**Background**

Farms, small factories and pumping stations lose money when the mains fail. They want a diesel generator set that stands in a plant room or under a roof, takes over the site's load and can be moved to another site. We will build an open set, without a sound enclosure, at 400 a year. It is a mid-market product: cost matters, but less than a sure start. We have sheet-metal, welding, machining, coil-winding, electrical assembly and coating shops. Suppliers offer castings, forgings, stampings, mouldings, circuit boards, engines and standard components.

**Goals**

- Standby output of 100 kW, 125 kVA, three-phase 277/480 V, 60 Hz.
- At least four hours at full load on its own fuel.
- Starts from a 12 V battery. Stops itself on low oil pressure, overheating or overspeed.
- Worn alternator parts can be changed without parting alternator and engine.

**Constraints**

- At most 2,300 mm long, 900 mm wide and 1,650 mm high, with everything that sticks out.
- At most 1,350 kg dry.
- Lifted from the side by a truck with forks 120 x 45 mm, which spread to 1,000 mm centres. Handling jolts reach 2 g.
- Full load in air of up to 40 °C.
- Electrical cabinet to IP21.
- Moving parts guarded to ISO 13857. A 100 N push must not bring a guard against anything that moves.
- Emergency stop between 600 and 1,700 mm above the floor.
- The customer brings five single-core load cables, 17 mm over the sheath, from below.

## Design

**What the load asks for**

1. **Current and torque.** 125 kVA at 480 V is 125,000 / (1.732 x 480) = 150 A. I allow 8.7 kW of alternator losses, so the shaft must bring 108.7 kW. At 1,800 rpm (188.5 rad/s) that is 577 N m. I buy a 4.5 L turbocharged diesel that gives 626 N m, or 118 kW; the difference drives the cooling fan, about 4 kW, and leaves some 5 kW.

2. **Four poles.** Two poles would need 3,600 rpm and half the torque. With this engine's 132 mm stroke the mean piston speed would rise from 7.9 to 15.8 m/s, too much for a long-lived industrial diesel. Four poles give 60 Hz at 1,800 rpm.

**One shaft line, one rigid beam**

3. **A single-bearing alternator.** A two-bearing machine would fit the length, but adds a bearing, a coupling and an alignment job. I bolt the alternator to the engine's SAE 3 housing, with a 409.5 mm spigot in a 409.58 mm bore. Three steel discs of 1.21 mm drive the rotor from the SAE 11.5 flywheel: stiff in torsion, soft in bending. Eight M12 screws on a 120 mm circle hold them to the hub and share 577 / 0.06 = 9.6 kN, or 1.2 kN each. The rear bearing, a 6309, can float 2 mm for growth and stacked tolerances.

4. **The shaft.** C45, with an 80 mm seat for the core. The weakest section is at the hub's keyway, where a full circle of 58.4 mm remains: 577 N m gives 15 MPa in shear, so even ten times that torque in a fault gives about 150 MPa, under the 176 MPa at which normalised C45 yields in shear. Fatigue at the keyway's notch, under the engine's torsional vibration, is still to be worked out.

5. **The magnetic parts.** The stator is 402 mm over its lands, 280 mm long and bored 250 mm, with a 1.5 mm air gap. Cooling air passes between the lands. About 0.3 m³/s would warm by 8.7 / (0.3 x 1.2) = 24 K; the flow is still to be tested. A brushless exciter feeds the rotor through six turning diodes, so there are no brushes to wear.

6. **Four rubber mounts.** Engine and alternator weigh about 870 kg. By their centres of mass each rear mount takes about 260 kg, and is rated for 350 kg.

**Fuel inside the skid**

7. **Where the tank goes.** The engine burns about 118 x 0.22 / 0.84 = 31 L/h, so four hours need 124 L. Beside the set, a tank 1 m long and 0.4 m high would be 310 mm wide and break the 900 mm limit. In the folded skid there is room for 1,693 x 591 x 170 mm inside, or 170 L.

8. **Holding it flat.** I leak-test the tank at 21 kPa. Spanning 591 mm, the 2.66 mm top would see 0.021 x 591² / 12 / (2.66² / 6) = 518 MPa and yield. Four baffles tie top to bottom and cut the longest span to 358 mm and 190 MPa, under S235's 235 MPa. They also slow the fuel when the set is carried.

**Keeping the shaking away**

9. **The cabinet.** On the alternator's terminal box, whose top is at 1,106 mm, a 600 mm cabinet would reach 1,706 mm: too high. Beside the alternator its 138 mm depth would fit, but it would cover the side panel through which the terminals are reached. It stands across the rear on its own stand, bolted to the skid and not to the shaking beam. The price is that the stand must come off for a bearing change.

10. **The cooling pack.** Radiator and charge cooler stand on the skid, joined to the engine by hoses. At 1.5 bar each 50.8 mm charge hose pushes with 304 N. Working about the pack's feet, this puts some 635 N on a stay at its top. The stay's heel bears on the cylinder head 40 mm below its bolt and 309 mm below the pull, so the M10 bolt takes 635 x 309 / 40 = 4.9 kN. A rubber buffer lets the engine rock. It is pulled at 0.5 MPa, and its maker must approve that lasting tension.

11. **Fan and guards.** The 540 mm fan moves with the engine inside a ring that doesn't, so I leave 10 mm at its tips and accept some lost air. Guard wires leave 7.5 mm on the face, and hoops 5.5 mm round the sides. The belt's enclosure is split between skid and engine, with a 6 mm slot. A sliding plate keeps it shut wherever the belt's tension puts the charger.

**Power to the customer**

12. Current runs through 50 mm² cable to a 160 A breaker that breaks 25 kA. Its derating in the warm cabinet must be checked against 150 A. Copper bars of 19.05 x 4.76 mm carry 1.7 A/mm², and 3.1 A/mm² beside a 9 mm hole. The load's five glands sit in an aluminium plate, since single cores would heat a steel one.

**Making 400 a year**

- *Skid, tank, stands, cladding, cabinet:* S235 and DC01, laser-cut, folded, welded or screwed, and mostly powder coated. Apart from the dished rear cap, nothing here needs a forming tool of its own. Earth seats stay bare.
- *Fan housing and end bracket:* sand-cast iron, because chambers, windows and spigots come in one piece. Walls have draft; seats have stock for turning.
- *Alternator frame:* rolled barrel with welded rings. The stator's seat and both registers are bored in one chucking after welding, so that the air gap stays even.
- *Cores:* stamped electrical steel. *Windings:* wound here and varnished.
- *Insulation and seals:* mostly blanked with steel-rule dies.
- *Controller bezel and back:* moulded ABS. The number is low for a mould; I accept it for walls, bosses and window seat in one piece.
- *Bought:* engine, radiator, cooler, air cleaner, mounts, battery, breaker, relays, hoses and fasteners.

**Order of assembly**

1. Weld skid and tank, leak-test, coat and bolt together.
2. Fit cross members and mounts. Lower the engine on its legs. Both are at its front end, some 260 mm before its centre of mass, so a screw jack under the flywheel housing, 515 mm behind them, keeps it from tipping back until the alternator is bolted to engine and mounts. The jack carries about 410 x 260 / 515 = 207 kg, and stands on a plate across the tank's stiffener, over a baffle.
3. Build the alternator as a unit, with shims in the air gap carrying the rotor's free end.
4. Bolt it to the engine and mounts, wind down the jack and take it out, screw the discs to the flywheel through the air outlets, and draw the shims.
5. Add cladding, cooling pack, guards from the sides, apron from below, pipes and air cleaner.
6. Fit stand, cabinet, wiring and battery. Fill, and test under load.

**Check against the brief**

- *Output:* voltage, frequency and 100 kW to be tested on a load bank; engine torque is 8 % over the alternator's need, and about 5 % once the cooling fan is driven.
- *Running time:* met by calculation. Above the pickup, and with 5 % left for expansion, 149 L last 4.8 h. The lowest 13 mm of fuel can't be used.
- *Start and automatic stops:* to be tested.
- *Alternator service:* met. Diodes are reached under the rear cap, through windows in the end bracket; the bearing needs the stand with its cabinet, and the terminal box's lid and rear wall, removed.
- *Size:* met: 2,083 mm with the key in, 800 mm, and 1,457 mm at the rain cap.
- *Dry mass:* met by estimate, about 1,200 kg; to be weighed.
- *Forks:* met: openings 77 mm high and about 158 mm wide at the floor, 964 mm apart.
- *2 g jolts:* to be tested. Each rear mount then carries 520 kg, over its rated 350 kg: the supplier must confirm that load, or a stronger mount go in.
- *40 °C:* to be tested, and a weak spot: the radiator is rated at 62 kW, just what I expect in the coolant. Its air arrives warmed by the engine and the charge cooler, so a larger radiator must be chosen. The engine's 118 kW in that heat is unconfirmed.
- *IP21:* to be tested. Roof overhang and gaskets stop drips, not spray.
- *Guard openings:* met at the alternator's air outlets, where 7.5 mm slots need 20 mm to the fan and have about 68 mm; 9 mm slots would need 80 mm. The outlets leave the air 440 cm², more than the inlets' 340 cm². The engine fan's guard meets it at rest: gaps of 7.5 and 5.5 mm need 20 and 10 mm, and have about 37 and 13 mm. So does the belt's 6 mm slot, with 11 mm for 10; but if the running engine opens it further it needs 20 mm, so a lip must be added to cover it.
- *100 N push:* to be tested. The apron under the crank pulley has 11 mm of room and should move about 2 mm.
- *Emergency stop:* met, at 940 mm.
- *Load cables:* met; each gland takes 17 mm.
- *Cost:* not worked out yet.

design.py (build123d, millimetres) builds the pieces and their assembly, and ends with product, the parts list, where each made piece names the folder of its shop programs. Its other words: bodies: what moves as one, the first standing still; joins: how the copies of a body hold; joints: a tree, each at 0 in the pose drawn; stops: copies that meet at the end of a range; loops: pins that close a linkage; couples: gears, screws, belts and cables; followers: pushed along until they touch; springs: their two ends; order: each copy with the way it comes from, and how far; show: about six seconds of the product at work; slings: cloth or cord fast to two bodies; yearly: how many are made in a year; spec: the ratings, loads, sizes and flows of such a product; drives: what moves each axis; tools: tool points with their payload; harnesses: wires and cables with their ends, holds and runs, cut to length. Part 1 of 9:

FILE: design.py
"""Open skid diesel generator set: 100 kW standby, 277/480 V, 60 Hz, 1800 rpm."""

from collections import Counter
from functools import cache
from math import acos, atan2, cos, degrees, hypot, radians, sin, sqrt, tan
from typing import NamedTuple

from build123d import *


SIDES = (-1, 1)  # injection pump side, exhaust side
PANEL_T, PLATE_T, TANK_T, STAND_T, RAIL_T, LEG_T, FOOT_T = 1.52, 1.9, 2.66, 3.04, 4.76, 6.35, 7.94

# Skid and tank, from the floor under the middle of the rear end
SKID_L, SKID_W, RAIL_Z = 2060, 800, 282
TRAY_Z, WEB_Y, LIP_H, TRAY_RAKE = 82, 314, 38, 28
TRAY_FLOOR, TRAY_IN = TRAY_Z + RAIL_T, WEB_Y - RAIL_T
POCKET_PITCH, POCKET_SOLE, POCKET_LEAN, POCKET_H, POCKET_Y = 964, 165, 22, 243, 394
POCKET_XS = [-SKID_L / 2 + s * POCKET_PITCH / 2 for s in SIDES]
MEMBER_W, MEMBER_H, MEMBER_BRIM, MEMBER_Y = 116, 40, 46, 376
MEMBER_BOLTS = [(a * 84, b * 342) for a in SIDES for b in SIDES]
MEMBER_HOLE_D, MEMBER_HOLES = 8, [(s * y, MEMBER_H / 2) for s in SIDES for y in (110, 205)]
FRONT_MOUNT, REAR_MOUNT = (-1615, 218), (-594, 190)
MOUNT_D, MOUNT_H, MOUNT_PITCH, MOUNT_BASE_T = 108, 53, 144, 4
MOUNT_Z = RAIL_Z + MEMBER_H
MOUNTS = [(x, s * y) for x, y in (FRONT_MOUNT, REAR_MOUNT) for s in SIDES]
EARTH_BOLT, BOND_BOLT = (-1835, -345), (-84, -294)
TANK_X, TANK_Y, TANK_TOP, TANK_R = (-1760, -62), 305, 265, 22
TANK_SEAM = 135
TANK_PAD, TANK_PAD_T = (50, 560), 3
TANK_FLOOR = TRAY_FLOOR + TANK_PAD_T
BAFFLE_XS = (-1440, -1120, -770, -420)  # they tie top to bottom, for the leak test at 21 kPa
TANK_PAD_XS = (-1640, *BAFFLE_XS, -115)
STIFFENER_X, STIFFENER_W, STIFFENER_H = (-1230, -730), 130, 22
LUG_Z, LUG_BOLTS = (155, 235), [(-30, 175), (-30, 215)]
FRONT_LUG_BOLTS = [(sum(TANK_X) - x, z) for x, z in LUG_BOLTS]
FILLER, NECK_D, NECK_H, CAP_GRIP, CAP_PITCH = (-140, -98), 60, 32, 12, 2
SENDER, SENDER_CIRCLE, SENDER_RING_H, SENDER_GASKET_T, SENDER_T = (-1072, -218), 54, 9.53, 1.5, 3
SQUEEZED, SEALING_RING_T = 0.8, 1.5  # the share of its thickness that flat rubber keeps, and the copper rings
SENDER_SEAT = SENDER_RING_H + SQUEEZED * SENDER_GASKET_T
SOCKETS = FEED_SOCKET, RETURN_SOCKET, SPARE_SOCKET = (-1156, -280), (-1066, -280), (-1400, -280)
SOCKET_D, SOCKET_H, SOCKET_THREAD, SOCKET_PITCH, LEAD_IN = 25.4, 20, 16, 1.5, 1
FITTING_SEAT = SOCKET_H + SEALING_RING_T
NECK_TUBE, NECK_THREAD_L, NECK_RELIEF = (63.5, 50.8), 15, (57, 5)
DRAIN, DRAIN_HOLE_D = (-1690, 230), 50
SOCKET_SPIGOT, SOCKET_THREAD_L, SOCKET_DRILL, DIP_D, DIP_WALL, DIP_L, DIP_SEAT = (17.6, 8), 14, (14.5, 18), 9.525, 1, 160, 9.6

# Engine and alternator, from the shaft axis at the SAE face
SET_X, AXIS_Z = -1050, 645
SOLE_Z = MOUNT_Z + MOUNT_H - AXIS_Z
SAE_BORE, SAE_SPIGOT, SAE_CIRCLE, SAE_OUTSIDE = 409.58, 409.5, 428.6, 451  # SAE J617 No. 3 housing
RECESS_D, DISC_D, DISC_CIRCLE, DISC_X = 352.42, 352.3, 333.4, -39.6  # SAE J620 11.5 flywheel
RPM, ENGINE_NM = 1800, 626
STARTER_RPM, STARTER_NM = 1800, 14  # 2.6 kW while it cranks
BORE, THROW, ROD_L, CYLINDER_PITCH = 104, 66, 196, 115
MAIN_D, CRANK_PIN_D, WRIST_D, BAY_W, ROD_W = 80, 66, 38, 89, 38
SHELL_T, MAIN_CAP_W, MAIN_CAP_H, END_CAP_T, MAIN_BOLT_Y, ROD_BOLT_Y, CAP_BOLT_GRIP = 2, 136, 66, 13, 55, 40.5, 30
CRANK_SEAL_D, CRANK_SEAL_T, LIP_GRIP, FLYWHEEL_CIRCLE, FLYWHEEL_WEB_X, FLYWHEEL_BOLT = 100, 4, 2.2, 54, -64, (12, 60)
BLOCK_X, BLOCK_Y, SKIRT_Y, SKIRT_Z, DECK_Z, HEAD_Z = (-605, -115), 115, 150, -85, 324, 420
CYLINDER_XS = [sum(BLOCK_X) / 2 + (k - 1.5) * CYLINDER_PITCH for k in range(4)]
CRANK_PINS = list(zip(CYLINDER_XS, (THROW, -THROW, -THROW, THROW)))
FIRING_ANGLES, RING_ZS, RING_H, RING_WALL = (0, 540, 180, 360), (32, 42, 51), 2.5, 4  # order 1-3-4-2
HEAD_FACE, JACKET_Z, JACKET_Y, LINER_D, PORT_Z, PORT_W = DECK_Z + 1.5, (216, 310), 68, 116, (339, 367), 34
VALVE_PITCH, VALVE_Y, VALVE_TIP, VALVE_STEM_D, VALVE_SPRING_Z = 48, 16, 432, 8, (384, 424)
VALVE_KINDS = {"inlet": (44, 465), "exhaust": (40, 255)}  # head diameter, crank angle of full lift after firing
CAM_ANGLE, CAM_JOURNAL_D, CAM_BASE_R, CAM_NOSE_R, CAM_FLANK_R, CAM_LIFT, VALVE_LASH = 138.5, 56, 20, 9, 120, 7, 0.25
TAPPET_D, PUSH_ROD_LEAN, PUSH_ROD_TIP, ROCKER_AXIS, ROCKER_SHAFT_D, ROCKER_W = 28, 13, 335, (-19, 438), 16, 18
TIMING_X, TIMING_MODULE, CRANK_TEETH = (-129, -108), 3, 36
PUMP_GEAR_X, PUMP_MODULE, PUMP_TEETH, IDLER_TEETH, GEAR_SHAFT_D = (-140, -130), 2.5, 36, 29, 30
RING_GEAR_X, RING_GEAR_BORE, RING_TEETH, PINION_TEETH, STARTER_ANGLE, PINION_THROW = (-100, -84), 372, 132, 15, 15, 14
OIL_GALLERY, OIL_SUCTION, LUBE_PUMP_X, LUBE_PUMP_D = (-150, 56), (112, -72), (-611, -595), 112
GEAR_CASE_X, INJECTION_AXIS, FUEL_FILTER = -190, (-188, 255), (-478, -225)
FUEL_FILTER_D, FUEL_FILTER_Z, FILTER_HEAD_Z, FILTER_INLET = 82, (151, 286), 316, (-438, -192, 390)
LIFT_PUMP, LIFT_PUMP_PAD_Y, LIFT_PUMP_INLET, PRIMER, PRIMER_TOP = (-335, 136), -164, (-295, -206, 136), (-403, -188), 216
PUMP_INLET, PUMP_OVERFLOW, PUMP_LEAK_OFF, PUMP_WALL_Y, PUMP_TOP = (-297, 276), (-234, 299), (-270, -188), -230, 339
FUEL_WAY_D, FUEL_WAY_ZS, JET_D = 6, (-10, 2), 2
OIL_FILTER, OIL_FILTER_D, OIL_FILTER_Z, TURBO_BEARING_X, TURBO_DRAIN = (-340, 198), 92, (10, 150), -355, (-383, 126, 215)
INLET_PORT, COMPRESSOR_PORT = (-350, -182, 428), (-308, 305, 470)
TURBO_AXIS = (240, 365)
HEAT_GUARD_X, HEAT_GUARD_Y, HEAT_GUARD_Z, HEAT_GUARD_BOLTS = (-562, -372), (205, 326), (290, 535), [(-403, 340), (-403, 390), (-505, 490)]
MANIFOLD_AXIS, SHIELD_X, SHIELD_Y, SHIELD_Z = (152, 352), (-276, -158), (136, 186), (314, 392)
TRUNK_AT, TRUNK_X, TRUNK_D, SLEEVE_END, SLEEVE_T = (165, 275), (-530, -200), 14, -220, 1.5  # the loom under the manifold
SHIELD_BOLTS = [(x, MANIFOLD_AXIS[0]) for x in (-254, -180)]
BELT_X, BELT_T, CRANK_PULLEY_D, FAN_PULLEY_D, CHARGER_PULLEY_D = (-640, -618), 4, 160, 140, 70
CHARGER_AXIS, CHARGER_X, CHARGER_EAR, STRAP_PIVOT, STRAP_X = (215, 170), (-612, -480), (228, 243), (128, 262), (-604, -598)
BELT_SLACK, BELT_TAKE_UP = 14, 22  # the charger's travel along its strap
CHARGER_D, FRONT_COVER_BOLTS = 124, [(-184, 28), (-180, 78), (-166, 146), (142, 24), *[(s * 120, z) for s in SIDES for z in (205, 304)]]
FAN_Z, FAN_D, FAN_BLADES, FAN_SEAT, FAN_DISC_T = 270, 540, 7, -725, 4
BOSS_Y, LEG_PAD_Y, ENGINE_LEG_W, ENGINE_LEG_TOP = 154, 165, 104, -18
ENGINE_LEG_X = FRONT_MOUNT[0] - SET_X
ENGINE_LEG_BOLTS = [(ENGINE_LEG_X + s * 22, z) for s in SIDES for z in (-40, -70)]
FUEL_BLOCK_X, FUEL_NIPPLES = (-94, -32), [(-78, -240), (-48, -240)]
LOOM_SOCKETS, SOCKET_Z, LEVEL_SOCKET, LEVEL_SOCKET_Z, SIDE_PAD_Z = [(-79, 250), (-43, 250)], -18, (-63, -219), -91, -75
HEATER_RELAY, HEATER_RELAY_R, HEATER_TERMINAL_Z = (-250, -184), 22, 430
STARTER_STUD, CHARGER_STUD, BLOCK_EARTH = (-225, 272, 108), (-480, 245, 170), (-175, -36)
SUMP_DRAIN = (-362, -66, -290)
CLEANER_AXIS, CLEANER_R, STACK, STACK_D = (-43, 550), 131, (30, 135), 120
CLEANER_SHELF, CLEANER_BRACKET_Y, CLEANER_BRACKET_W = 388, 44, 218
DIPSTICK = (-588, -2)
OIL_PUMP, OIL_PUMP_PIVOT, OIL_LEVER_L, OIL_LEVER_RISE = (8, -280), (0, 192), 222, 26

DISC_T, DISCS, HUB_CIRCLE, SPIGOT_D = 1.21, 3, 120, 50
HUB_X, HUB_D, HUB_FLANGE_D, HUB_FLANGE_T, HUB_FILLET, HUB_CHAMFER, HUB_LEAD_IN = (DISC_X + DISCS * DISC_T, 60), 98, 150, 24, 3, 0.5, 4
HUB_BORE, FAN_BORE, CORE_BORE, EXCITER_BORE, SHRINK, FAN_SHRINK, SHAFT_NECK_D = 65, 70, 80, 60, 0.05, 0.09, 72
ALT_FAN_X, ALT_FAN_R, ALT_FAN_BLADES, ALT_FAN_HUB = (138, 194), 183, 11, (136, 198)  # before it, the air outlets give a way to the discs' screws
DRAFT, STOCK = 1.1, 3  # of castings and mouldings
HOUSING_X, HOUSING_Y, HOUSING_SIDE_Z, HOUSING_TOP = (60, 210), 250, 214, (110, 259)
HOUSING_WALL, SAE_FLANGE_T, NECK_R, FAN_EYE_D, SPIGOT_L = 8, 12, 196, 300, 5
FRAME_X, FRAME_FLANGE_T, FRAME_FLANGE_D, FRAME_CIRCLE = 222, 14, 474, 448
BARREL_R, BARREL_T, FRAME_BORE, REAR_RING_T, REAR_RING_BORE = 207.4, 7.94, 404, 17, 364
BRACKET_X, BRACKET_T, BRACKET_CIRCLE, LEAD_BUSH_X, LEAD_BUSH_D = 650, 14, 388, 745, 12
BARREL_X = (FRAME_X + FRAME_FLANGE_T, BRACKET_X - REAR_RING_T)
CORE_X, STATOR_D, STATOR_BORE, AIR_GAP, END_WINDING_R = (295, 575), 402, 250, 1.5, 166
YOKE_D, STATOR_LANDS, LAND_W = 384, 12, 20  # the cooling air, 0.3 m3/s, passes between the lands and through the bore
TOOTH_TIP, SLOT_WEDGE_T, SLOT_LINER_T, LINER_CUFF = 1.5, 2, 0.25, 4
POLES, POLE_W, POLE_ROOT, SHOE_W, SHOE_SEAT, FIELD_BUILD = 4, 80, 46, 140, 97, 24.5
COIL_EYE_R = 4
POLE_LINER_T, POLE_CAP_T, POLE_CAP_TOP, SUPPORT_ROD_D, SUPPORT_ROD_PITCH, COIL_WEDGE_L, COIL_WEDGE_PITCH = 0.5, LINER_CUFF + COIL_EYE_R, 100, 9.525, 54, 40, 140
DAMPER_D, DAMPER_R, DAMPER_ANGLES, DAMPER_T = 7.938, 115, (-21, -7, 7, 21), 3.04
EXCITER_X, EXCITER_D, EXCITER_GAP_D, EXCITER_GAP, EXCITER_POLES, EXCITER_POLE_W = (668, 713), 240, 171, 0.6, 8, 30
EXCITER_YOKE_R, EXCITER_SHOE_W, EXCITER_SHOE_SEAT, END_SHEET_T = 109, 48, EXCITER_GAP_D / 2 + 5, 1.5
EXCITER_BUILD, EXCITER_EYE_R, ARMATURE_END = 12, 2, 16
MAGNET_W, MAGNET_T, MAGNET_SEAT, MAGNET_ANGLES = 10, 3, EXCITER_GAP_D / 2 + 3.2, (0, 135)  # in a north and a south pole
STATOR_SEAT_D, EXCITER_SEAT_D = STATOR_D + 0.08, EXCITER_D + 0.06  # pressed in
RECTIFIER_X, RECTIFIER_D, RECTIFIER_T, RECTIFIER_BOLTS = 731, 168, 6.35, [(0, s * 45) for s in SIDES]
DIODE_R, DIODE_ANGLES, DIODE_H, DIODE_WINDOW = 75, (-35, 0, 35), 16, ((61, 100), 64)  # a socket reaches each diode through the end bracket's windows
DIODE_PLATE_T, DIODE_PLATE_BORE, DIODE_SCREW_R, DIODE_SCREW_ANGLE, EYELET_T = 6.35, 86, 53, 62, 0.8
DIODE_X = RECTIFIER_X + RECTIFIER_T + DIODE_PLATE_T
ARMATURE_LEAD_R, ARMATURE_LEAD_TURN, LEAD_NOTCH_W = 74, 17.5, 14  # each lead comes up beside its diode
FIELD_LEADS, LEAD_HOLE_D = [(s * 9, -56) for s in SIDES], 6
BEARING_X, BEARING_BORE, BEARING_D, BEARING_W, BEARING_FLOAT = 765, 45, 100, 25, 2  # 6309
KEYS = {  # DIN 6885 A: width, height, length, middle, seat diameter
    "Hub key": (18, 11, 70, 12, HUB_BORE), "Fan key": (20, 12, 45, sum(ALT_FAN_HUB) / 2, FAN_BORE),
    "Core key": (22, 14, 180, sum(CORE_X) / 2, CORE_BORE), "Exciter key": (18, 11, 36, 692, EXCITER_BORE)}
CIRCLIPS = {  # DIN 471: seat diameter, thickness, groove diameter and width, the face that it holds, and its side of that face
    "Fan circlip": (FAN_BORE, 2.5, 67, 2.65, ALT_FAN_HUB[0], -1), "Exciter circlip": (EXCITER_BORE, 2, 57, 2.15, EXCITER_X[1], 1),
    "Bearing circlip": (BEARING_BORE, 1.75, 42.5, 1.85, BEARING_X + BEARING_W, 1)}
FOOT_X, FOOT_WALL_Y, FOOT_Y = (250, 724), 140, 240
BOX_X, BOX_TOP, BAR_Y, BAR_Z, CLAD_X, COWL_STRIP_W = (330, 762), 460, 236, 8, 254, 12
SIDE_BOLT_XS = (313, 428, 569, 708)
SIDE_SCREWS = [(x, z) for x in (BOX_X[0] + 14, BOX_X[1] - 14) for z in (90, 254, 418)]
KNEE_Z, HEM_Z, BELLY_Z, COWL_TOP = -6, -205, -228, (130, 212)
REAR_CAP_R, REAR_CAP_H = 140, 48
BOARD_X, BOARD_Y, BOARD_Z, BOARD_T, BOARD_CORNER, STUD_PITCH = (455, 575), 125, 250, 12.7, 8, 48
LINE_STUDS = [(BOARD_X[0] + 30, (k - 0.25) * STUD_PITCH) for k in (-1, 0, 1)]
STAR_STUDS = [(BOARD_X[1] - 30, (k + 0.25) * STUD_PITCH) for k in (-1, 0, 1)]
BOARD_TIES = [(BOARD_X[0] + 10, s * 88) for s in SIDES]
STAR_LINK_T, STUD_SPACER_T, STATOR_LUG_T, POWER_LUG_T, SENSING_LUG_T = 3.04, 5, 3, 4, 1
LUGS = {  # wire in mm2; palm's thickness and width; crimped barrel's bore, outside, start and end
    "Stator lug": (35, STATOR_LUG_T, 19, 6.9, 11, 17, 32), "Power lug": (50, POWER_LUG_T, 22, 8.2, 12.6, 20, 40), "Sensing lug": (1.5, SENSING_LUG_T, 18, 1.7, 3.7, 15, 21)}
TERMINAL_POST_Y, BOX_EARTH_Z = BOARD_Y + 8, 205
BOX_EARTH_PITCH, WALL_BONDS, LID_BOND = 28, [(200, 250), (205, 330)], (470, 205)
TAP_T, TAP_BODY, TAP_H, TAP_OUTLET = 2, (19, 35), 45, (27, 0)
LEAD_X, LEAD_WINDOW_W, LEAD_WINDOW_ARC, LEAD_WINDOW_R, AUXILIARY_Y = 606, 26, 46, 6, -STUD_PITCH
LEAD_HOLES = {10.1: [(LEAD_X, y) for _, y in (*LINE_STUDS, *STAR_STUDS)], 6.1: [(LEAD_X, AUXILIARY_Y)]}  # diameter: centres
CABLE_BARS, CABLE_BAR_L, CABLE_BAR_H, TIE_PITCH, LEG_TIE = [(114, 385), (-120, 235)], 130, 45, 13, 25
REGULATOR_AT, REGULATOR_SIZE, REGULATOR_HOLES = (-120, 350), (150, 110), (138, 98)
REGULATOR_TERMINALS = [(-56, -48), (25.52, -48), (45.84, -48)]  # first poles of sensing, supply and field
STANDOFF_L, PCB_T, PCB_CORNER = 10, 1.6, 3
HEAT_BAR_AT, HEAT_BAR_SIZE, HEAT_BAR_T, GAP_PAD_T = (20, -25), (50, 19.05), 6.35, 2.5  # under the regulator's bridge
LOOM_D, LOOM_CLIP_XS, LOOM_Y, LOOM_PITCH, LOOM_CLIP_REACH = 10.2, (640, 300), 195, 36, 16
POWER_GLAND, CONTROL_GLAND = (392, 146), (374, 76)

# Cooling pack, in the skid's frame
RADIATOR_X, RADIATOR_Y, RADIATOR_Z = (-2050, -1986), 326, (506, 1380)
COOLER_X, PACK_Y, PACK_Z, PACK_RIB_Y = (-1982, -1922), 334, (562, 1300), 356
PACK_MIDDLE, PACK_BOLT_PITCH, RADIATOR_BOLT_X, COOLER_BOLT_X = sum(PACK_Z) / 2, 253, -2036, -1966
PACK_BOLT_ZS = [PACK_MIDDLE + k * PACK_BOLT_PITCH for k in (-1, 0, 1)]
COOLER_PORT_Y, COOLER_PORT, COOLER_PORT_RISE = 256, (-1868, 1363), 8
TOP_STUB, BOTTOM_STUB, COOLANT_D = (100, 1342), (-296, 541), 40
SHROUD_X, SHROUD_Z, SHROUD_CHAMFER = -1808, (582, 1290), (32, 42)
FAN_TIP_GAP, FAN_RING_L = 10, 32  # half of the blades' depth runs in the ring
FAN_RING_D = FAN_D + 2 * FAN_TIP_GAP
SHROUD_Y = PACK_Y + PLATE_T
SHROUD_BOLTS, SHROUD_TAB_W = [(-1848, 942), (-1848, 1126), (-1860, 1274)], 28
GUARD_X, GUARD_WIRE_D, GUARD_BEND, WIRE_OVERHANG = -1700, 4, 5.5, 3
GUARD_PITCH, HOOP_PITCH, HOOPS = 11.5, 9.5, 11  # ISO 13857: the face's gaps are under 8 at over 20 from the blades, the hoops' under 6 at over 10
HOOP_XS = [GUARD_X - 1.5 * GUARD_WIRE_D - HOOP_PITCH * k for k in range(HOOPS)]
GUARD_FLAT, CROSS_BAR_ZS, GUARD_EYE_Y = (GUARD_WIRE_D, 7.94), (750, 872, 956, 1057), 38  # flat bars carry the wires; the fan's hub passes between the middle two
STILE_Y = 54  # a flat bar on edge stiffens the free side of each half: the guard rings at 37 Hz, above the engine's 30
GUARD_LINE = [(2, 1200), (135, 1200), (292, 1064), (292, 680), (268, 680), (268, 628), (2, 628)]
GUARD_RIBS = [(0, 118), (1, 104), (5, 18), (5, 133), (5, 248)]  # side of the line, and how far along it
GUARD_SIDE_BOLTS, GUARD_TOP_BOLT = [(318, z) for z in (702, 842, 1012)], (55, 1218)
BELT_GUARD_Z, BELT_GUARD_W = (631, 1000), 36  # the rims end above the engine's legs, over which they slide in
BELT_GUARD_LINES = {-1: [(103, BELT_GUARD_Z[0]), (103, 957), (55, BELT_GUARD_Z[1]), (2, BELT_GUARD_Z[1])],
                    1: [(145, BELT_GUARD_Z[0]), (296, 765), (296, 885), (90, BELT_GUARD_Z[1]), (2, BELT_GUARD_Z[1])]}
BELT_TABS = {-1: [(0, 20, 1), (0, 125, 1), (0, 245, 1), (2, 34, 1)],  # the rims' welding tabs: side of the line, how far along it, and outward (1) or inward
             1: [(0, 30, 1), (0, 130, 1), (1, 60, -1), (2, 60, 1), (2, 170, 1), (3, 60, 1)]}
BELT_TAB_W, BELT_TAB_L, BELT_TAB_ROOT, BELT_TAB_RELIEF = 30, 22, 4, 2
APRON_X, APRON_SOLE, APRON_FLANGE, APRON_CORNER, APRON_SEAM = GUARD_X - 6, 548, 30, 5, 2
SILL_PAD, SILL_PAD_AT, SILL_PAD_TOP, SILL_STUD_PITCH = (33, 68), (-1721, 63), GUARD_LINE[-1][1] - GUARD_WIRE_D / 2, 44
BELT_PLATE_X, BELT_PLATE_LAP = (BLOCK_X[0] - STAND_T, BLOCK_X[0]), 7
BELT_PLATE_BOLTS = [*[(-85, z) for z in (-42, 130, 190, 290)], (90, 190), (90, 240), (90, 150), (95, 10)]
CHARGER_PLATE = [(200, -87), (-70, -87, 15), (-105, -25, 30), (-105, 40, 30), (-70, 107, 15), (200, 107)]  # from the charger's axis, along and across its strap
CHARGER_PLATE_BOLTS, BOLT_HEAD_ROOM, SOCKET_ROOM = [(-35, 97), (-35, -77), (30, -77)], 18, 22
POST_X, POST_Y, POST_TOP = (-2060, -1998), (316, 368), 482
CORE_GUARD_Y, CORE_GUARD_SCREWS = 349, [(s * 338, PACK_MIDDLE + k * 330) for s in SIDES for k in (-1, 0, 1)]
BEAM_Z, RADIATOR_FOOT_Y, RADIATOR_FOOT_L, RADIATOR_SOLE_T = (392, 434), 200, 32, 4
BUSH_D, BUSH_T, BUSH_FITTED, BUSH_NECK_D = 30, 6, 5.5, 20  # each foot floats between two rubber bushes
RADIATOR_SPACER, RADIATOR_WASHER = (14, 10.5, 2 * BUSH_FITTED + RADIATOR_SOLE_T), (30, 10.5, 2.5)  # they take the bolt's force past the rubber
STAY_BOSS_X, BUFFER_D, BUFFER_L, BUFFER_THREAD_L = -1962, 40, 30, 15
STAY_FOOT, STAY_HEAD, STAY_TAB, STAY_BOLT_Y = (SET_X + BLOCK_X[0] + 3, 1054), (STAY_BOSS_X + BUFFER_L, 1323), (58, 36), -40  # on the cylinder head and on the buffer
STAY_UPRIGHT_Z = (1014, 1255)  # an angle, whose heel bears on the cylinder head against the thrust of the charge hoses
BEAM_X = (POST_X[0] + 2, POST_X[1] - STAND_T)
CHARGE_D, CHARGE_WALL, CHARGE_BEND, CHARGE_FLANGE_T, CHARGE_BOLT_PITCH = 50.8, 1.6, 115, 7.94, 80
CHARGE_GASKET_T, CHARGE_RECESS = 1, 2  # each pipe ends so far inside its flange, for the weld
CHARGE_GRIP = CHARGE_GASKET_T + CHARGE_FLANGE_T
COUPLER_L, COUPLER_GAP, COUPLER_HUMP, BEAD_D, BEAD_BACK = 90, 26, 5, 2, 4  # the hump between the beaded ends takes the engine's rocking
O_RINGS = {"Bearing O-ring": (99, 3)}
HOSE_WALL = 4.5

# Stand, in the skid's frame
STAND_X, STAND_W, STAND_Y, STAND_TOP, STAND_FLANGE, STAND_CHAMFER = -117, 200, 378, 703, 56, (22, 34)
STAND_WINDOW, STAND_BOLTS = (92, (340, 622), 20), [(s * 42, 346) for s in SIDES]
SHELF_NOTCH = (32, 2 * REAR_CAP_R + 4)  # lets the alternator's rear cap come off

# Cabinet, from the lower front corner on the injection pump side
CABINET_AT = (-25, -338, STAND_TOP)
CABINET_W, CABINET_D, CABINET_H, BAY_SPLIT, RETURN_W = 550, 138, 600, 258, 20
BACK_X = -CABINET_D + PANEL_T
DOOR_Z, DOOR_PIVOT, DOOR_SWING, DOOR_PLAY = 308, (-15, 340), 60, 0.7
FRONT_TOP, ROOF_BROW = CABINET_H - 2, 1  # the roof sheds drips over the fronts
DOOR_SEAL_T, BEZEL_GASKET_T, BEZEL_SEAT = 1.5, 1.5, 1
CONTROL_Y = BAY_SPLIT / 2
CONTROLLER_Z, KEY_Z, STOP_Z = 476, 360, 237
STRAP_Z, STRAP_W, STRAP_T = 576, 15, 1.2  # the door's check straps
STRAP_STUDS = [(CONTROL_Y + s * 100, STRAP_Z) for s in SIDES]
CONTROL_BOND, BREAKER_BOND = (45, 40), (290, 100)  # earth studs of the two panels, masked for coating
BEZEL, BEZEL_T, CONTROLLER_CUTOUT, CONTROLLER_BOARD, CONTROLLER_BOARD_X = (204, 152), 10, (176, 126), (170, 120), -4
BEZEL_WALL, CONTROLLER_DEPTH, KEY_SWITCH_H, WINDOW_T, SCREW_RECESS = 2.5, 19, 5, 1.5, 0.6
CONTROLLER_PLUGS = {"J1": ((-48, -32), 10, 5.08), "J2": ((0, -32), 8, 3.81), "J3": ((44, -32), 8, 5.08), "J4": ((-19, 52.5), 7, 5.08)}  # middle, poles, pitch
DISPLAY_AT, DISPLAY_WINDOW = (-19, 27), (68, 36)
KEYPAD_KEYS = [(-58, -7, 14), (-33, -7, 14), (-8, -7, 14), (17, -7, 16), (49, -11, 13), (53, 38, 11), (53, 12, 11), (38, 25, 11), (68, 25, 11)]
LAMP_D, LAMP_HOLES = 3, [*[(-70, 16 + 6 * k) for k in range(5)], *[(-66 + 16 * k, -46) for k in range(9)]]
DEVICE_HOLE = 22.5  # IEC 60947-5-1 22 mm hole
BRACE_X, BRACE_H, BRACE_BOLTS = -66, 175, [(s * x, z) for s in SIDES for x, z in ((42, 22), (35, 161))]
BRACE_FOOT = (36, 22)
BREAKER_AT, BREAKER_SIZE, BREAKER_BASE, POLE_PITCH, TOGGLE_SWING = (482, 165), (90, 140), -86, 30, 40
PLATE_X = -CABINET_D + STANDOFF_L + PLATE_T  # front of the mounting plate
BUS_W, BUS_T, INSULATOR_H, INSULATOR_Z, BUS_LUG_Z = 19.05, 4.76, 60, 385, 420
BUS_X = PLATE_X + INSULATOR_H
POLE_YS = [BREAKER_AT[0] + k * POLE_PITCH for k in (-1, 0, 1)]
TERMINAL_ZS = [BREAKER_AT[1] + s * 58 for s in SIDES]
CT_SIZE, CT_PLACES = (52, 36, 30), list(zip(POLE_YS, (275, 330, 275)))
NEUTRAL_Y, NEUTRAL_ZS, EARTH_BAR_Y, EARTH_BAR_ZS = 375, (150, INSULATOR_Z), 325, [90 + 40 * k for k in range(5)]
NEUTRAL_LINK_Z = 250
INSULATORS = [*[(y, INSULATOR_Z) for y in POLE_YS], *[(NEUTRAL_Y, z) for z in NEUTRAL_ZS]]
DIN_ZS, DIN_L, TERMINAL_W, RELAY_W, MODULE_W, WIRE_X = (140, 270), 200, 6.2, 27, 18, BACK_X + 30
TERMINAL_H, RELAY_H, MODULE_H, END_STOP_W = 48, 78, 86, 8
TERMINAL_YS = [CONTROL_Y + TERMINAL_W * (k - 7.5) for k in range(16)]
RELAY_YS = [76 + RELAY_W * k for k in range(2)]
MODULE_YS = [RELAY_YS[-1] + RELAY_W / 2 + MODULE_W * (k + 0.5) for k in range(4)]
NEUTRAL_TERMINAL_Y = MODULE_YS[-1] + (MODULE_W + TERMINAL_W) / 2
BAY_BAR_ZS, DOOR_BAR_Z = (196, 420), 386
METERING_Z, METERING_TIE_YS, EARTH_TIE_ZS, CABINET_EARTH = 302, (298, 405), (440, 345), (-85, 292)
POWER_ENTRY, CONTROL_ENTRY = (400, 536), (215, 536)
LOOM_GLANDS, STAND_EARTH = [(-85, 190), (-55, 222)], (-152, 178)
LOAD_GLANDS = list(zip((-74, -46, -74, -46, -74), (*POLE_YS, NEUTRAL_Y, 342)))  # one for each core of the load, which rises straight to its terminal
LOAD_OPENING, GLAND_PLATE = ((-96, -24), (322, 532)), ((-112, -8), (312, 536))
GLAND_PLATE_STUDS = [(x, y) for x in (-104, -16) for y in (334, 514)]
PILLAR_L, PILLAR_AT, BAR_COVER, BAR_COVER_T = 115, (417, 440), ((405, 528), (190, 470)), 2
BREAKER_FACE, BAR_COVER_SCREWS = PLATE_X + PILLAR_L, [(BREAKER_AT[0] + s * 34, 200) for s in SIDES]

# Battery, in the skid's frame
BATTERY_AT, BATTERY_SIZE, BATTERY_MAT_T = (-1252, 280), (353, 175, 190), 6  # EN 50342 case L5
BATTERY_LIFT = 4  # the clamps press the sponge mat down to this

SKID, SET, CABINET = Location(), Pos(SET_X, 0, AXIS_Z), Pos(*CABINET_AT)
CONTROLLER = CABINET * Pos(0, CONTROL_Y, CONTROLLER_Z)
X, Y, Z = Vector(1, 0, 0), Vector(0, 1, 0), Vector(0, 0, 1)


# ---------------------------------------------------------------- Sketches and features
# A sketch across x lies in (y, z), across y in (x, z), across z in (x, y).

WAYS = {"x": X, "y": Y, "z": Z}


def across(axis, at):
    return {"x": Plane.YZ.offset(at), "y": Plane.XZ.offset(-at), "z": Plane.XY.offset(at)}[axis]


def about(middle, width):
    return middle - width / 2, middle + width / 2


def both(half):
    return -half, half


def polar(r, angle, centre=(0, 0)):
    return centre[0] + r * cos(radians(angle)), centre[1] + r * sin(radians(angle))


def bolt_circle(d, count, start=0, centre=(0, 0)):
    return [polar(d / 2, start + 360 * k / count, centre) for k in range(count)]


def corners(width, height, centre=(0, 0)):
    return [(u, v) for u in about(centre[0], width) for v in about(centre[1], height)]


def facing(at, way):
    """A place whose z axis points along way."""
    return Plane(at, z_dir=way).location


def blended(points, radii, close=False):
    """A line through points, with a tangent arc at each corner that has a radius."""
    points, spans = [Vector(p) for p in points], []
    for k, (p, r) in enumerate(zip(points, radii)):
        if r and (close or 0 < k < len(points) - 1):
            a, b = (points[k - 1] - p).normalized(), (points[(k + 1) % len(points)] - p).normalized()
            half = radians(a.get_angle(b)) / 2
            spans.append((p + a * (r / tan(half)), p + (a + b).normalized() * (r / sin(half) - r), p + b * (r / tan(half))))
        else:
            spans.append((p,))
    edges = []
    for k, span in enumerate(spans):
        if len(span) == 3:
            edges.append(Edge.make_three_point_arc(*span))
        onward = spans[(k + 1) % len(spans)][0]
        if (close or k < len(spans) - 1) and (onward - span[-1]).length > 1e-6:
            edges.append(Edge.make_line(span[-1], onward))
    return Wire(edges)


def outline(*points):
    """A sketch from corners (u, v) or (u, v, radius)."""
    return Sketch([Face(blended([p[:2] for p in points], [p[2] if len(p) > 2 else 0 for p in points], close=True))])


def symmetric(*points):
    """An outline from its half at positive u."""
    return outline(*points, *[(-p[0], *p[1:]) for p in reversed(points)])


def repeated(sketch, places):
    return Sketch([place * face for face in sketch.faces() for place in places])


def at_centres(sketch, centres):
    return repeated(sketch, [Pos(*centre) for centre in centres])


def rects(width, height, centres=((0, 0),), r=0):
    return at_centres(symmetric((width / 2, -height / 2, r), (width / 2, height / 2, r)), centres)


def rect(us, vs, r=0):
    return rects(abs(us[1] - us[0]), abs(vs[1] - vs[0]), [(sum(us) / 2, sum(vs) / 2)], r)


def discs(d, centres=((0, 0),), bore=0):
    with BuildSketch() as s:
        Circle(d / 2)
        if bore:
            Circle(bore / 2, mode=Mode.SUBTRACT)
    return at_centres(s.sketch, centres)


def slots(length, width, centres=((0, 0),), angle=0):
    with BuildSketch() as s:
        SlotOverall(length, width, rotation=angle)
    return at_centres(s.sketch, centres)


def hexagons(flats, centres=((0, 0),)):
    return at_centres(outline(*bolt_circle(flats / cos(radians(30)), 6)), centres)


def spokes(sketch, count, start=0):
    """A sketch repeated round the origin."""
    return repeated(sketch, [Rot(0, 0, start + 360 * k / count) for k in range(count)])


def gear(module, teeth, start=0, backlash=0.2):
    """Involute teeth of 20 degrees round the origin; the first points toward the angle start."""
    pitch_r = module * teeth / 2
    base_r, root_r, tip_r = pitch_r * cos(radians(20)), pitch_r - 1.25 * module, pitch_r + module

    def involute(r):
        pressure = acos(min(base_r / r, 1))
        return degrees(tan(pressure) - pressure)

    flank = [(r, 90 / teeth - degrees(backlash / 4 / pitch_r) + involute(pitch_r) - involute(r)) for r in (root_r, max(root_r, base_r), pitch_r, tip_r)]
    edges = []
    for middle in (start + 360 * k / teeth for k in range(teeth)):
        rise, fall = ([polar(r, middle + s * half) for r, half in flank] for s in SIDES)
        edges += [Edge.make_three_point_arc(*side[1:]) for side in (rise, fall)] + [Edge.make_line(*side[:2]) for side in (rise, fall) if root_r < base_r]
        edges += [Edge.make_line(rise[-1], fall[-1]), Edge.make_line(fall[0], polar(root_r, middle + 360 / teeth - flank[0][1]))]
    return Sketch([Face(Wire(edges))])


def heading(a, b):
    return degrees(atan2(b[1] - a[1], b[0] - a[0]))


def channel(a, b, width):
    """A slot from centre a to centre b."""
    return slots(hypot(b[0] - a[0], b[1] - a[1]) + width, width, [((a[0] + b[0]) / 2, (a[1] + b[1]) / 2)], heading(a, b))


def pad(axis, span, sketch, mode=Mode.ADD):
    """Extrudes a sketch over a span of an axis, or of a plane's normal."""
    low, high = sorted(span)
    plane, way = (axis.offset(low), axis.z_dir) if isinstance(axis, Plane) else (across(axis, low), WAYS[axis])
    return extrude(plane * sketch, high - low, dir=way, mode=mode)


def cut(axis, span, sketch):
    pad(axis, span, sketch, Mode.SUBTRACT)


def trim(axis, span, sketch):
    pad(axis, span, sketch, Mode.INTERSECT)


def turn(axis, profile, centre=(0, 0), mode=Mode.ADD):
    """Revolves a closed profile of (radius, place along the axis[, corner radius])."""
    origin, radial = across(axis, 0).from_local_coords(centre), across(axis, 0).x_dir
    plane = Plane(origin, x_dir=radial, z_dir=radial.cross(WAYS[axis]))
    revolve(plane * outline(*profile), Axis(origin, WAYS[axis]), mode=mode)


def turn_away(*profiles):
    """Cuts on the lathe, about the x axis."""
    for profile in profiles:
        turn("x", profile, mode=Mode.SUBTRACT)


def bore_out(*contours):
    """Bores along the x axis."""
    turn_away(*[[(0, contour[0][1]), *contour, (0, contour[-1][1])] for contour in contours])


def stepped(start, *steps, bore=0):
    """The profile of a shaft from steps of (diameter, end)."""
    profile, at = [(bore / 2, start)], start
    for d, end in steps:
        profile, at = [*profile, (d / 2, at), (d / 2, end)], end
    return [*profile, (bore / 2, at)]


def fold(axis, span, line, t, r=None):
    """Folded sheet: line is one of its faces, the metal lies to the left of it (to the right if t is negative)."""
    r = r or bend_radius(abs(t))
    points = [Vector(p) for p in line]
    lefts = [Z.cross(b - a).normalized() for a, b in zip(points, points[1:])]
    face, back = [], []
    for p, a, b in zip(points, [lefts[0], *lefts], [*lefts, lefts[-1]]):
        q, bend = p + (a + b) * (t / (1 + a.dot(b))), a.cross(b).Z * t
        radii = (0, 0) if abs(bend) < 1e-9 else (r + abs(t), r) if bend > 0 else (r, r + abs(t))
        face.append((p.X, p.Y, radii[0]))
        back.append((q.X, q.Y, radii[1]))
    pad(axis, span, outline(*face, *reversed(back)))


def bend_radius(t):
    return 2 if t < 2 else 4 if t < 4 else 6 if t < 6 else 10


def pipe(points, d, bend=0, bore=0, mode=Mode.ADD):
    """A rod or tube along points; bend is the centre-line radius of all bends, or of each."""
    start = Plane(points[0], z_dir=Vector(points[1]) - Vector(points[0]))
    sweep(start * discs(d, bore=bore), blended(points, [0, *bend, 0] if isinstance(bend, tuple) else [bend] * len(points)), mode=mode)


def slope(a, b):
    """The plane through a line (y, z) to (y, z) and the x axis: u is x, v runs from a to b."""
    run = Vector(0, b[0] - a[0], b[1] - a[1])
    return Plane((0, *a), x_dir=X, z_dir=X.cross(run))


def other_hand(piece):
    with BuildPart() as p:
        mirror(piece, Plane.XZ)
    return p.part


# ---------------------------------------------------------------- Fastenings

CLEARANCE = {2.9: 3.4, 4: 4.5, 4.2: 5, 5: 5.5, 6: 6.6, 8: 9, 10: 11, 12: 13.5}
PILOT = {2.9: 2.3, 4.2: 3.3}
PITCH = {4: 0.7, 5: 0.8, 6: 1, 8: 1.25, 10: 1.5, 12: 1.75}
HEXAGON = {5: (8, 3.5, 4.7), 6: (10, 4, 5.2), 8: (13, 5.3, 6.8), 10: (16, 6.4, 8.4), 12: (18, 7.5, 10.8)}  # flats, head, nut
BOLT_FLANGE = {6: (14.2, 1.1, 6.6), 8: (17.9, 1.2, 8.1), 10: (21.8, 1.5, 9.2), 12: (26, 1.8, 11.5)}  # EN 1665: diameter, rim, height of the head
WASHER = {5: (5.3, 10, 1), 6: (6.4, 12, 1.6), 8: (8.4, 16, 1.6), 10: (10.5, 20, 2), 12: (13, 24, 2.5)}
CONICAL_WASHER = {5: (5.3, 11, 1.2), 8: (8.4, 18, 2), 10: (10.5, 16, 1.5)}  # pressed flat
LOCK_NUT_H = {5: 6.2, 6: 7, 8: 9.2, 10: 11.4, 12: 14.4}
CAP_HEAD = {10: (16, 8, 5)}  # ISO 4762: diameter, and the socket's flats and depth
PAN_HEAD = {2.9: (5.5, 2.4), 4: (8, 3.1), 4.2: (8, 3.5), 5: (9.5, 3.7)}
CLINCH = {4: (5.4, 7.9, 2), 5: (6.4, 8.7, 2), 6: (8.7, 11, 4)}  # shank, body, height
STANDOFF_D = 7.1
BRASS = {"Bolt": "Brass bolt", "Nut": "Brass nut", "Terminal nut": "Brass nut"}  # of studs that carry current


class Fastening(NamedTuple):
    """Like screws: each seat lies on the work, with z toward the head. A nut or clinch nut sits grip below it."""
    frame: Location
    kind: str
    d: float
    length: float
    seats: list
    nut: str = ""
    grip: float = 0
    washer: bool = True
    lugs: float = 0  # room for cable lugs under a second nut


def seats(axis, at, way, centres):
    return [facing(across(axis, at).from_local_coords(c), WAYS[axis] * way) for c in centres]


def side_seats(y, centres, middle=0):
    return [seat for s in SIDES for seat in seats("y", middle + s * y, s, centres)]


def lower_slope(side):
    """The outer face of the alternator's lower cladding."""
    return slope((side * (BAR_Y + PANEL_T), KNEE_Z), (side * (FOOT_WALL_Y + PANEL_T), HEM_Z))


def along_strap(start, reach, aside=0):
    """A place so far from start in the way that tightens the belt, and so far to its left."""
    way = heading(STRAP_PIVOT, CHARGER_EAR)
    return polar(aside, way + 90, polar(reach, way, start))


CHARGER_PLATE_SEATS = [along_strap(CHARGER_AXIS, *bolt) for bolt in CHARGER_PLATE_BOLTS]
APRON_STUDS = [(SILL_PAD_AT[0], s * y) for s in SIDES for y in about(SILL_PAD_AT[1], SILL_STUD_PITCH)]
INLET_GRILLE = ((548, 742), (12, 196))
INLET_SCREWS = corners(178, 166, (645, 104))
OUTLET_SCREWS = corners(108, 392, (sum(HOUSING_X) / 2, 0))
HEM_SCREWS = [(x, -218) for x in (345, 410, 585, 650)]
LID_SCREWS = corners(BOX_X[1] - BOX_X[0] - 28, 400, (sum(BOX_X) / 2, 0))
GUARD_BOLTS = [(s * y, z) for s in SIDES for y, z in (*GUARD_SIDE_BOLTS, GUARD_TOP_BOLT)]
PANEL_SCREWS = [(y, z) for y in (12, BAY_SPLIT - 12) for z in (58, 256)]
BREAKER_PANEL_SCREWS = [(y, z) for y in (BAY_SPLIT + 12, CABINET_W - 12) for z in (58, 256, 548)]
BRACE_FOOT_BOLTS = corners(2 * BRACE_FOOT[0], CABINET_W + 2 * BRACE_FOOT[1], (BRACE_X, CABINET_W / 2))
DOOR_SCREWS = [(12, 548), (BAY_SPLIT - 12, 548)]
PLATE_SCREWS = corners(216, 440, ((BAY_SPLIT + CABINET_W) / 2, 265))
BREAKER_SCREWS = corners(POLE_PITCH, 76, BREAKER_AT)
DIN_SCREWS = [(y, z) for z in DIN_ZS for y in about(CONTROL_Y, 175)]
BEZEL_SCREWS, BOARD_SCREWS = corners(190, 90), [*corners(158, 108), (22, -54), (22, 54)]
DIODES = [a + b for a in (0, 180) for b in DIODE_ANGLES]
DIODE_SCREWS = {s: [polar(DIODE_SCREW_R, s * a) for a in (DIODE_SCREW_ANGLE, 180 - DIODE_SCREW_ANGLE)] for s in SIDES}  # field terminals below, varistor above

FASTENINGS = {
    "tank": Fastening(SKID, "Locking bolt", 10, 25, side_seats(WEB_Y, [*LUG_BOLTS, *FRONT_LUG_BOLTS]), "Lock nut", 2 * RAIL_T),
    "sender": Fastening(SKID, "Screw", 5, 10, seats("z", TANK_TOP + SENDER_SEAT + SENDER_T, 1, bolt_circle(SENDER_CIRCLE, 5, 0, SENDER))),
    "members": Fastening(SKID, "Locking bolt", 12, 25, seats("z", RAIL_Z + RAIL_T, 1, [(m[0] + x, y) for m in (FRONT_MOUNT, REAR_MOUNT) for x, y in MEMBER_BOLTS]), "Nut", 2 * RAIL_T),
    **{name: Fastening(SKID, "Locking bolt", 10, 25, seats("z", MOUNT_Z + MOUNT_BASE_T, 1, [(x, v) for x, y in pair for v in about(y, MOUNT_PITCH)]), "Lock nut", MOUNT_BASE_T + RAIL_T)
       for name, pair in (("front mounts", MOUNTS[:2]), ("rear mounts", MOUNTS[2:]))},
    "earth": Fastening(SKID, "Bolt", 10, 25, seats("z", RAIL_Z - RAIL_T, -1, [EARTH_BOLT]), "Nut", RAIL_T),
    "bond": Fastening(SKID, "Bolt", 8, 16, seats("z", RAIL_Z + RAIL_T, 1, [(FRONT_MOUNT[0] + BOND_BOLT[0], BOND_BOLT[1])]), "Nut", RAIL_T),
    "loom clips": Fastening(SET, "Locking bolt", 6, 12, seats("z", SOLE_Z + FOOT_T + 1, 1, [(x, y) for x in LOOM_CLIP_XS for y in about(LOOM_Y, LOOM_PITCH + 2 * LOOM_CLIP_REACH)])),
    "block earth": Fastening(SET, "Bolt", 10, 20, seats("y", BOSS_Y, 1, [BLOCK_EARTH])),
    "engine legs": Fastening(SET, "Bolt", 12, 30, side_seats(LEG_PAD_Y + LEG_T, ENGINE_LEG_BOLTS)),
    "engine mounts": Fastening(SET, "Locking bolt", 12, 30, seats("z", SOLE_Z + FOOT_T, 1, [(ENGINE_LEG_X, s * FRONT_MOUNT[1]) for s in SIDES])),
    "alternator mounts": Fastening(SET, "Locking bolt", 12, 30, seats("z", SOLE_Z + FOOT_T, 1, [(REAR_MOUNT[0] - SET_X, s * REAR_MOUNT[1]) for s in SIDES])),
    "hub": Fastening(SET, "Locking bolt", 12, 30, seats("x", DISC_X - RAIL_T, -1, bolt_circle(HUB_CIRCLE, 8, 22.5))),
    "discs": Fastening(SET, "Cap screw", 10, 25, seats("x", HUB_X[0], 1, bolt_circle(DISC_CIRCLE, 8, 22.5))),
    "adaptor": Fastening(SET, "Locking bolt", 10, 30, seats("x", SAE_FLANGE_T, 1, bolt_circle(SAE_CIRCLE, 12, 15))),
    "frame": Fastening(SET, "Locking bolt", 12, 35, seats("x", BARREL_X[0], 1, bolt_circle(FRAME_CIRCLE, 6, 30))),
    "end bracket": Fastening(SET, "Locking bolt", 10, 30, seats("x", BRACKET_X + BRACKET_T, 1, bolt_circle(BRACKET_CIRCLE, 6, 30))),
    "rectifier": Fastening(SET, "Bolt", 6, 80, seats("x", RECTIFIER_X + RECTIFIER_T, 1, RECTIFIER_BOLTS), "Lock nut", RECTIFIER_X + RECTIFIER_T - EXCITER_X[0]),
    "field terminals": Fastening(SET, "Screw", 5, 25, seats("x", DIODE_X, 1, DIODE_SCREWS[-1]), "Lock nut", DIODE_X - RECTIFIER_X),
    "varistor": Fastening(SET, "Screw", 5, 25, seats("x", DIODE_X + EYELET_T, 1, DIODE_SCREWS[1]), "Lock nut", DIODE_X + EYELET_T - RECTIFIER_X),
    "terminal board": Fastening(SET, "Bolt", 8, 30, seats("z", BOARD_Z + BOARD_T, 1, corners(80, 2 * BOARD_Y - 30, (sum(BOARD_X) / 2, 0))), "Lock nut", BOARD_T + RAIL_T),
    "line studs": Fastening(SET, "Bolt", 10, 55, seats("z", BOARD_Z, -1, LINE_STUDS), "Nut", BOARD_T, lugs=STUD_SPACER_T + STATOR_LUG_T + POWER_LUG_T + 2 * TAP_T),
    "star studs": Fastening(SET, "Bolt", 10, 55, seats("z", BOARD_Z, -1, STAR_STUDS[:2]), "Nut", BOARD_T, lugs=STAR_LINK_T + STATOR_LUG_T + SENSING_LUG_T),

    "neutral stud": Fastening(SET, "Bolt", 10, 55, seats("z", BOARD_Z, -1, STAR_STUDS[2:]), "Nut", BOARD_T, lugs=STAR_LINK_T + STATOR_LUG_T + POWER_LUG_T),
    "box earth": Fastening(SET, "Bolt", 8, 20, seats("y", TERMINAL_POST_Y + RAIL_T, 1, [(x, BOX_EARTH_Z) for x in about(sum(BOARD_X) / 2, BOX_EARTH_PITCH)]), "Nut", RAIL_T),
    "wall bonds": Fastening(SET, "Stud", 6, 16, seats("x", BOX_X[0], -1, WALL_BONDS), "Lock nut", PANEL_T),
    "lid bond": Fastening(SET, "Stud", 6, 16, seats("z", BOX_TOP + PANEL_T, 1, [LID_BOND]), "Lock nut", PANEL_T),
    "regulator": Fastening(SET, "Screw", 4, 8, seats("x", BOX_X[0] + STANDOFF_L + PCB_T, 1, corners(*REGULATOR_HOLES, REGULATOR_AT))),
    "outlet grilles": Fastening(SET, "Screw", 5, 10, side_seats(HOUSING_Y + PANEL_T, OUTLET_SCREWS)),
    "inlet grilles": Fastening(SET, "Tapping screw", 4.2, 9.5, [facing(lower_slope(s).from_local_coords((*c, s * PANEL_T)), lower_slope(s).z_dir * s) for s in SIDES for c in INLET_SCREWS]),
    "hems": Fastening(SET, "Screw", 5, 10, side_seats(FOOT_WALL_Y + PANEL_T, HEM_SCREWS)),
    "side bars": Fastening(SET, "Locking bolt", 8, 20, side_seats(BAR_Y + 2 * PANEL_T, [(x, BAR_Z) for x in SIDE_BOLT_XS])),
    "box sides": Fastening(SET, "Screw", 5, 10, side_seats(BAR_Y + 2 * PANEL_T, SIDE_SCREWS), "Clinch nut", 2 * PANEL_T),
    "box rear": Fastening(SET, "Bolt", 6, 16, seats("x", BOX_X[1], 1, [(s * 98, -204) for s in SIDES]), "Clinch nut", PANEL_T + STAND_T),
    "rear cap": Fastening(SET, "Tapping screw", 4.2, 9.5, seats("x", BOX_X[1] + PANEL_T, 1, bolt_circle(2 * REAR_CAP_R + 20, 4, 0))),
    "box lid": Fastening(SET, "Screw", 5, 10, seats("z", BOX_TOP + PANEL_T, 1, LID_SCREWS), "Clinch nut", 2 * PANEL_T),
    "fan": Fastening(SET, "Locking bolt", 8, 20, seats("x", FAN_SEAT - FAN_DISC_T, -1, bolt_circle(60, 4, 45, (0, FAN_Z)))),
    "cleaner bracket": Fastening(SET, "Locking bolt", 10, 25, side_seats(CLEANER_BRACKET_W / 2, [(-45, 250), (-45, 282)], CLEANER_BRACKET_Y)),
    "cleaner band": Fastening(SET, "Locking bolt", 8, 20, seats("z", CLEANER_SHELF - RAIL_T, -1, [(x, 0) for x in about(CLEANER_AXIS[0] + 10, 100)])),
    "oil pump": Fastening(SET, "Locking bolt", 8, 20, seats("y", -242, -1, [(-50, 90), (-50, 130)])),
    "cold pipe": Fastening(SET, "Locking bolt", 8, 20, seats("z", INLET_PORT[2] + CHARGE_GRIP, 1, [(x, INLET_PORT[1]) for x in about(INLET_PORT[0], CHARGE_BOLT_PITCH)])),
    "hot pipe": Fastening(SET, "Locking bolt", 8, 20, seats("z", COMPRESSOR_PORT[2] + CHARGE_GRIP, 1, [(x, COMPRESSOR_PORT[1]) for x in about(COMPRESSOR_PORT[0], CHARGE_BOLT_PITCH)])),
    "heat guard": Fastening(SET, "Locking bolt", 8, 20, seats("y", HEAT_GUARD_Y[1] + PANEL_T, 1, HEAT_GUARD_BOLTS)),
    "manifold shield": Fastening(SET, "Locking bolt", 6, 12, seats("z", SHIELD_Z[1], 1, SHIELD_BOLTS)),
    "belt plates": Fastening(SET, "Locking bolt", 6, 12, seats("x", BELT_PLATE_X[0], -1, BELT_PLATE_BOLTS)),
    **{name: Fastening(SET, "Locking bolt", 6, 12, seats("x", BELT_PLATE_X[0] - PANEL_T, -1, centres), "Clinch nut", PANEL_T + STAND_T)
       for name, centres in (("over charger", CHARGER_PLATE_SEATS[:1]), ("under charger", CHARGER_PLATE_SEATS[1:]))},
    "core guard": Fastening(SKID, "Tapping screw", 4.2, 9.5, seats("x", -SKID_L, -1, CORE_GUARD_SCREWS)),
    "posts": Fastening(SKID, "Locking bolt", 10, 25, seats("z", RAIL_Z + STAND_T, 1, [(POST_X[0] + 24, s * 342) for s in SIDES]), "Lock nut", STAND_T + RAIL_T),
    "beam ends": Fastening(SKID, "Locking bolt", 8, 20, side_seats(POST_Y[1], [(sum(BEAM_X) / 2 - 6, 408)]), "Lock nut", 2 * STAND_T),
    "beam back": Fastening(SKID, "Locking bolt", 8, 20, seats("x", POST_X[1], 1, [(s * 332, 408) for s in SIDES]), "Lock nut", 2 * STAND_T),
    "radiator feet": Fastening(SKID, "Locking bolt", 10, 35, seats("z", BEAM_Z[1] - STAND_T, -1, [(sum(BEAM_X) / 2, s * RADIATOR_FOOT_Y) for s in SIDES]), "Lock nut",
                               STAND_T + RADIATOR_SPACER[2] + RADIATOR_WASHER[2]),
    "stay foot": Fastening(SET, "Locking bolt", 10, 25, seats("x", STAY_FOOT[0] - SET_X - FOOT_T, -1, [(STAY_BOLT_Y, STAY_FOOT[1] - AXIS_Z)])),
    "stay head": Fastening(SKID, "Locking bolt", 10, 20, seats("x", STAY_HEAD[0] + FOOT_T, 1, [(STAY_BOLT_Y, STAY_HEAD[1])])),
    "radiator sides": Fastening(SKID, "Locking bolt", 8, 20, side_seats(PACK_RIB_Y, [(RADIATOR_BOLT_X, z) for z in PACK_BOLT_ZS])),
    "cooler sides": Fastening(SKID, "Locking bolt", 8, 20, side_seats(SHROUD_Y + PANEL_T, [(COOLER_BOLT_X, z) for z in PACK_BOLT_ZS])),
    "shroud": Fastening(SKID, "Locking bolt", 8, 16, side_seats(SHROUD_Y + PANEL_T, SHROUD_BOLTS), "Lock nut", 2 * PANEL_T),
    "guard": Fastening(SKID, "Locking bolt", 6, 12, seats("x", SHROUD_X + GUARD_WIRE_D, 1, GUARD_BOLTS), "Clinch nut", GUARD_WIRE_D + PANEL_T),
    "apron": Fastening(SKID, "Stud", 6, 16, seats("z", SILL_PAD_TOP, 1, APRON_STUDS), "Lock nut", RAIL_T + PLATE_T),
    "stand": Fastening(SKID, "Locking bolt", 10, 25, seats("z", RAIL_Z + STAND_T, 1, [(STAND_X + x, s * y) for s in SIDES for x, y in STAND_BOLTS]), "Lock nut", STAND_T + RAIL_T),
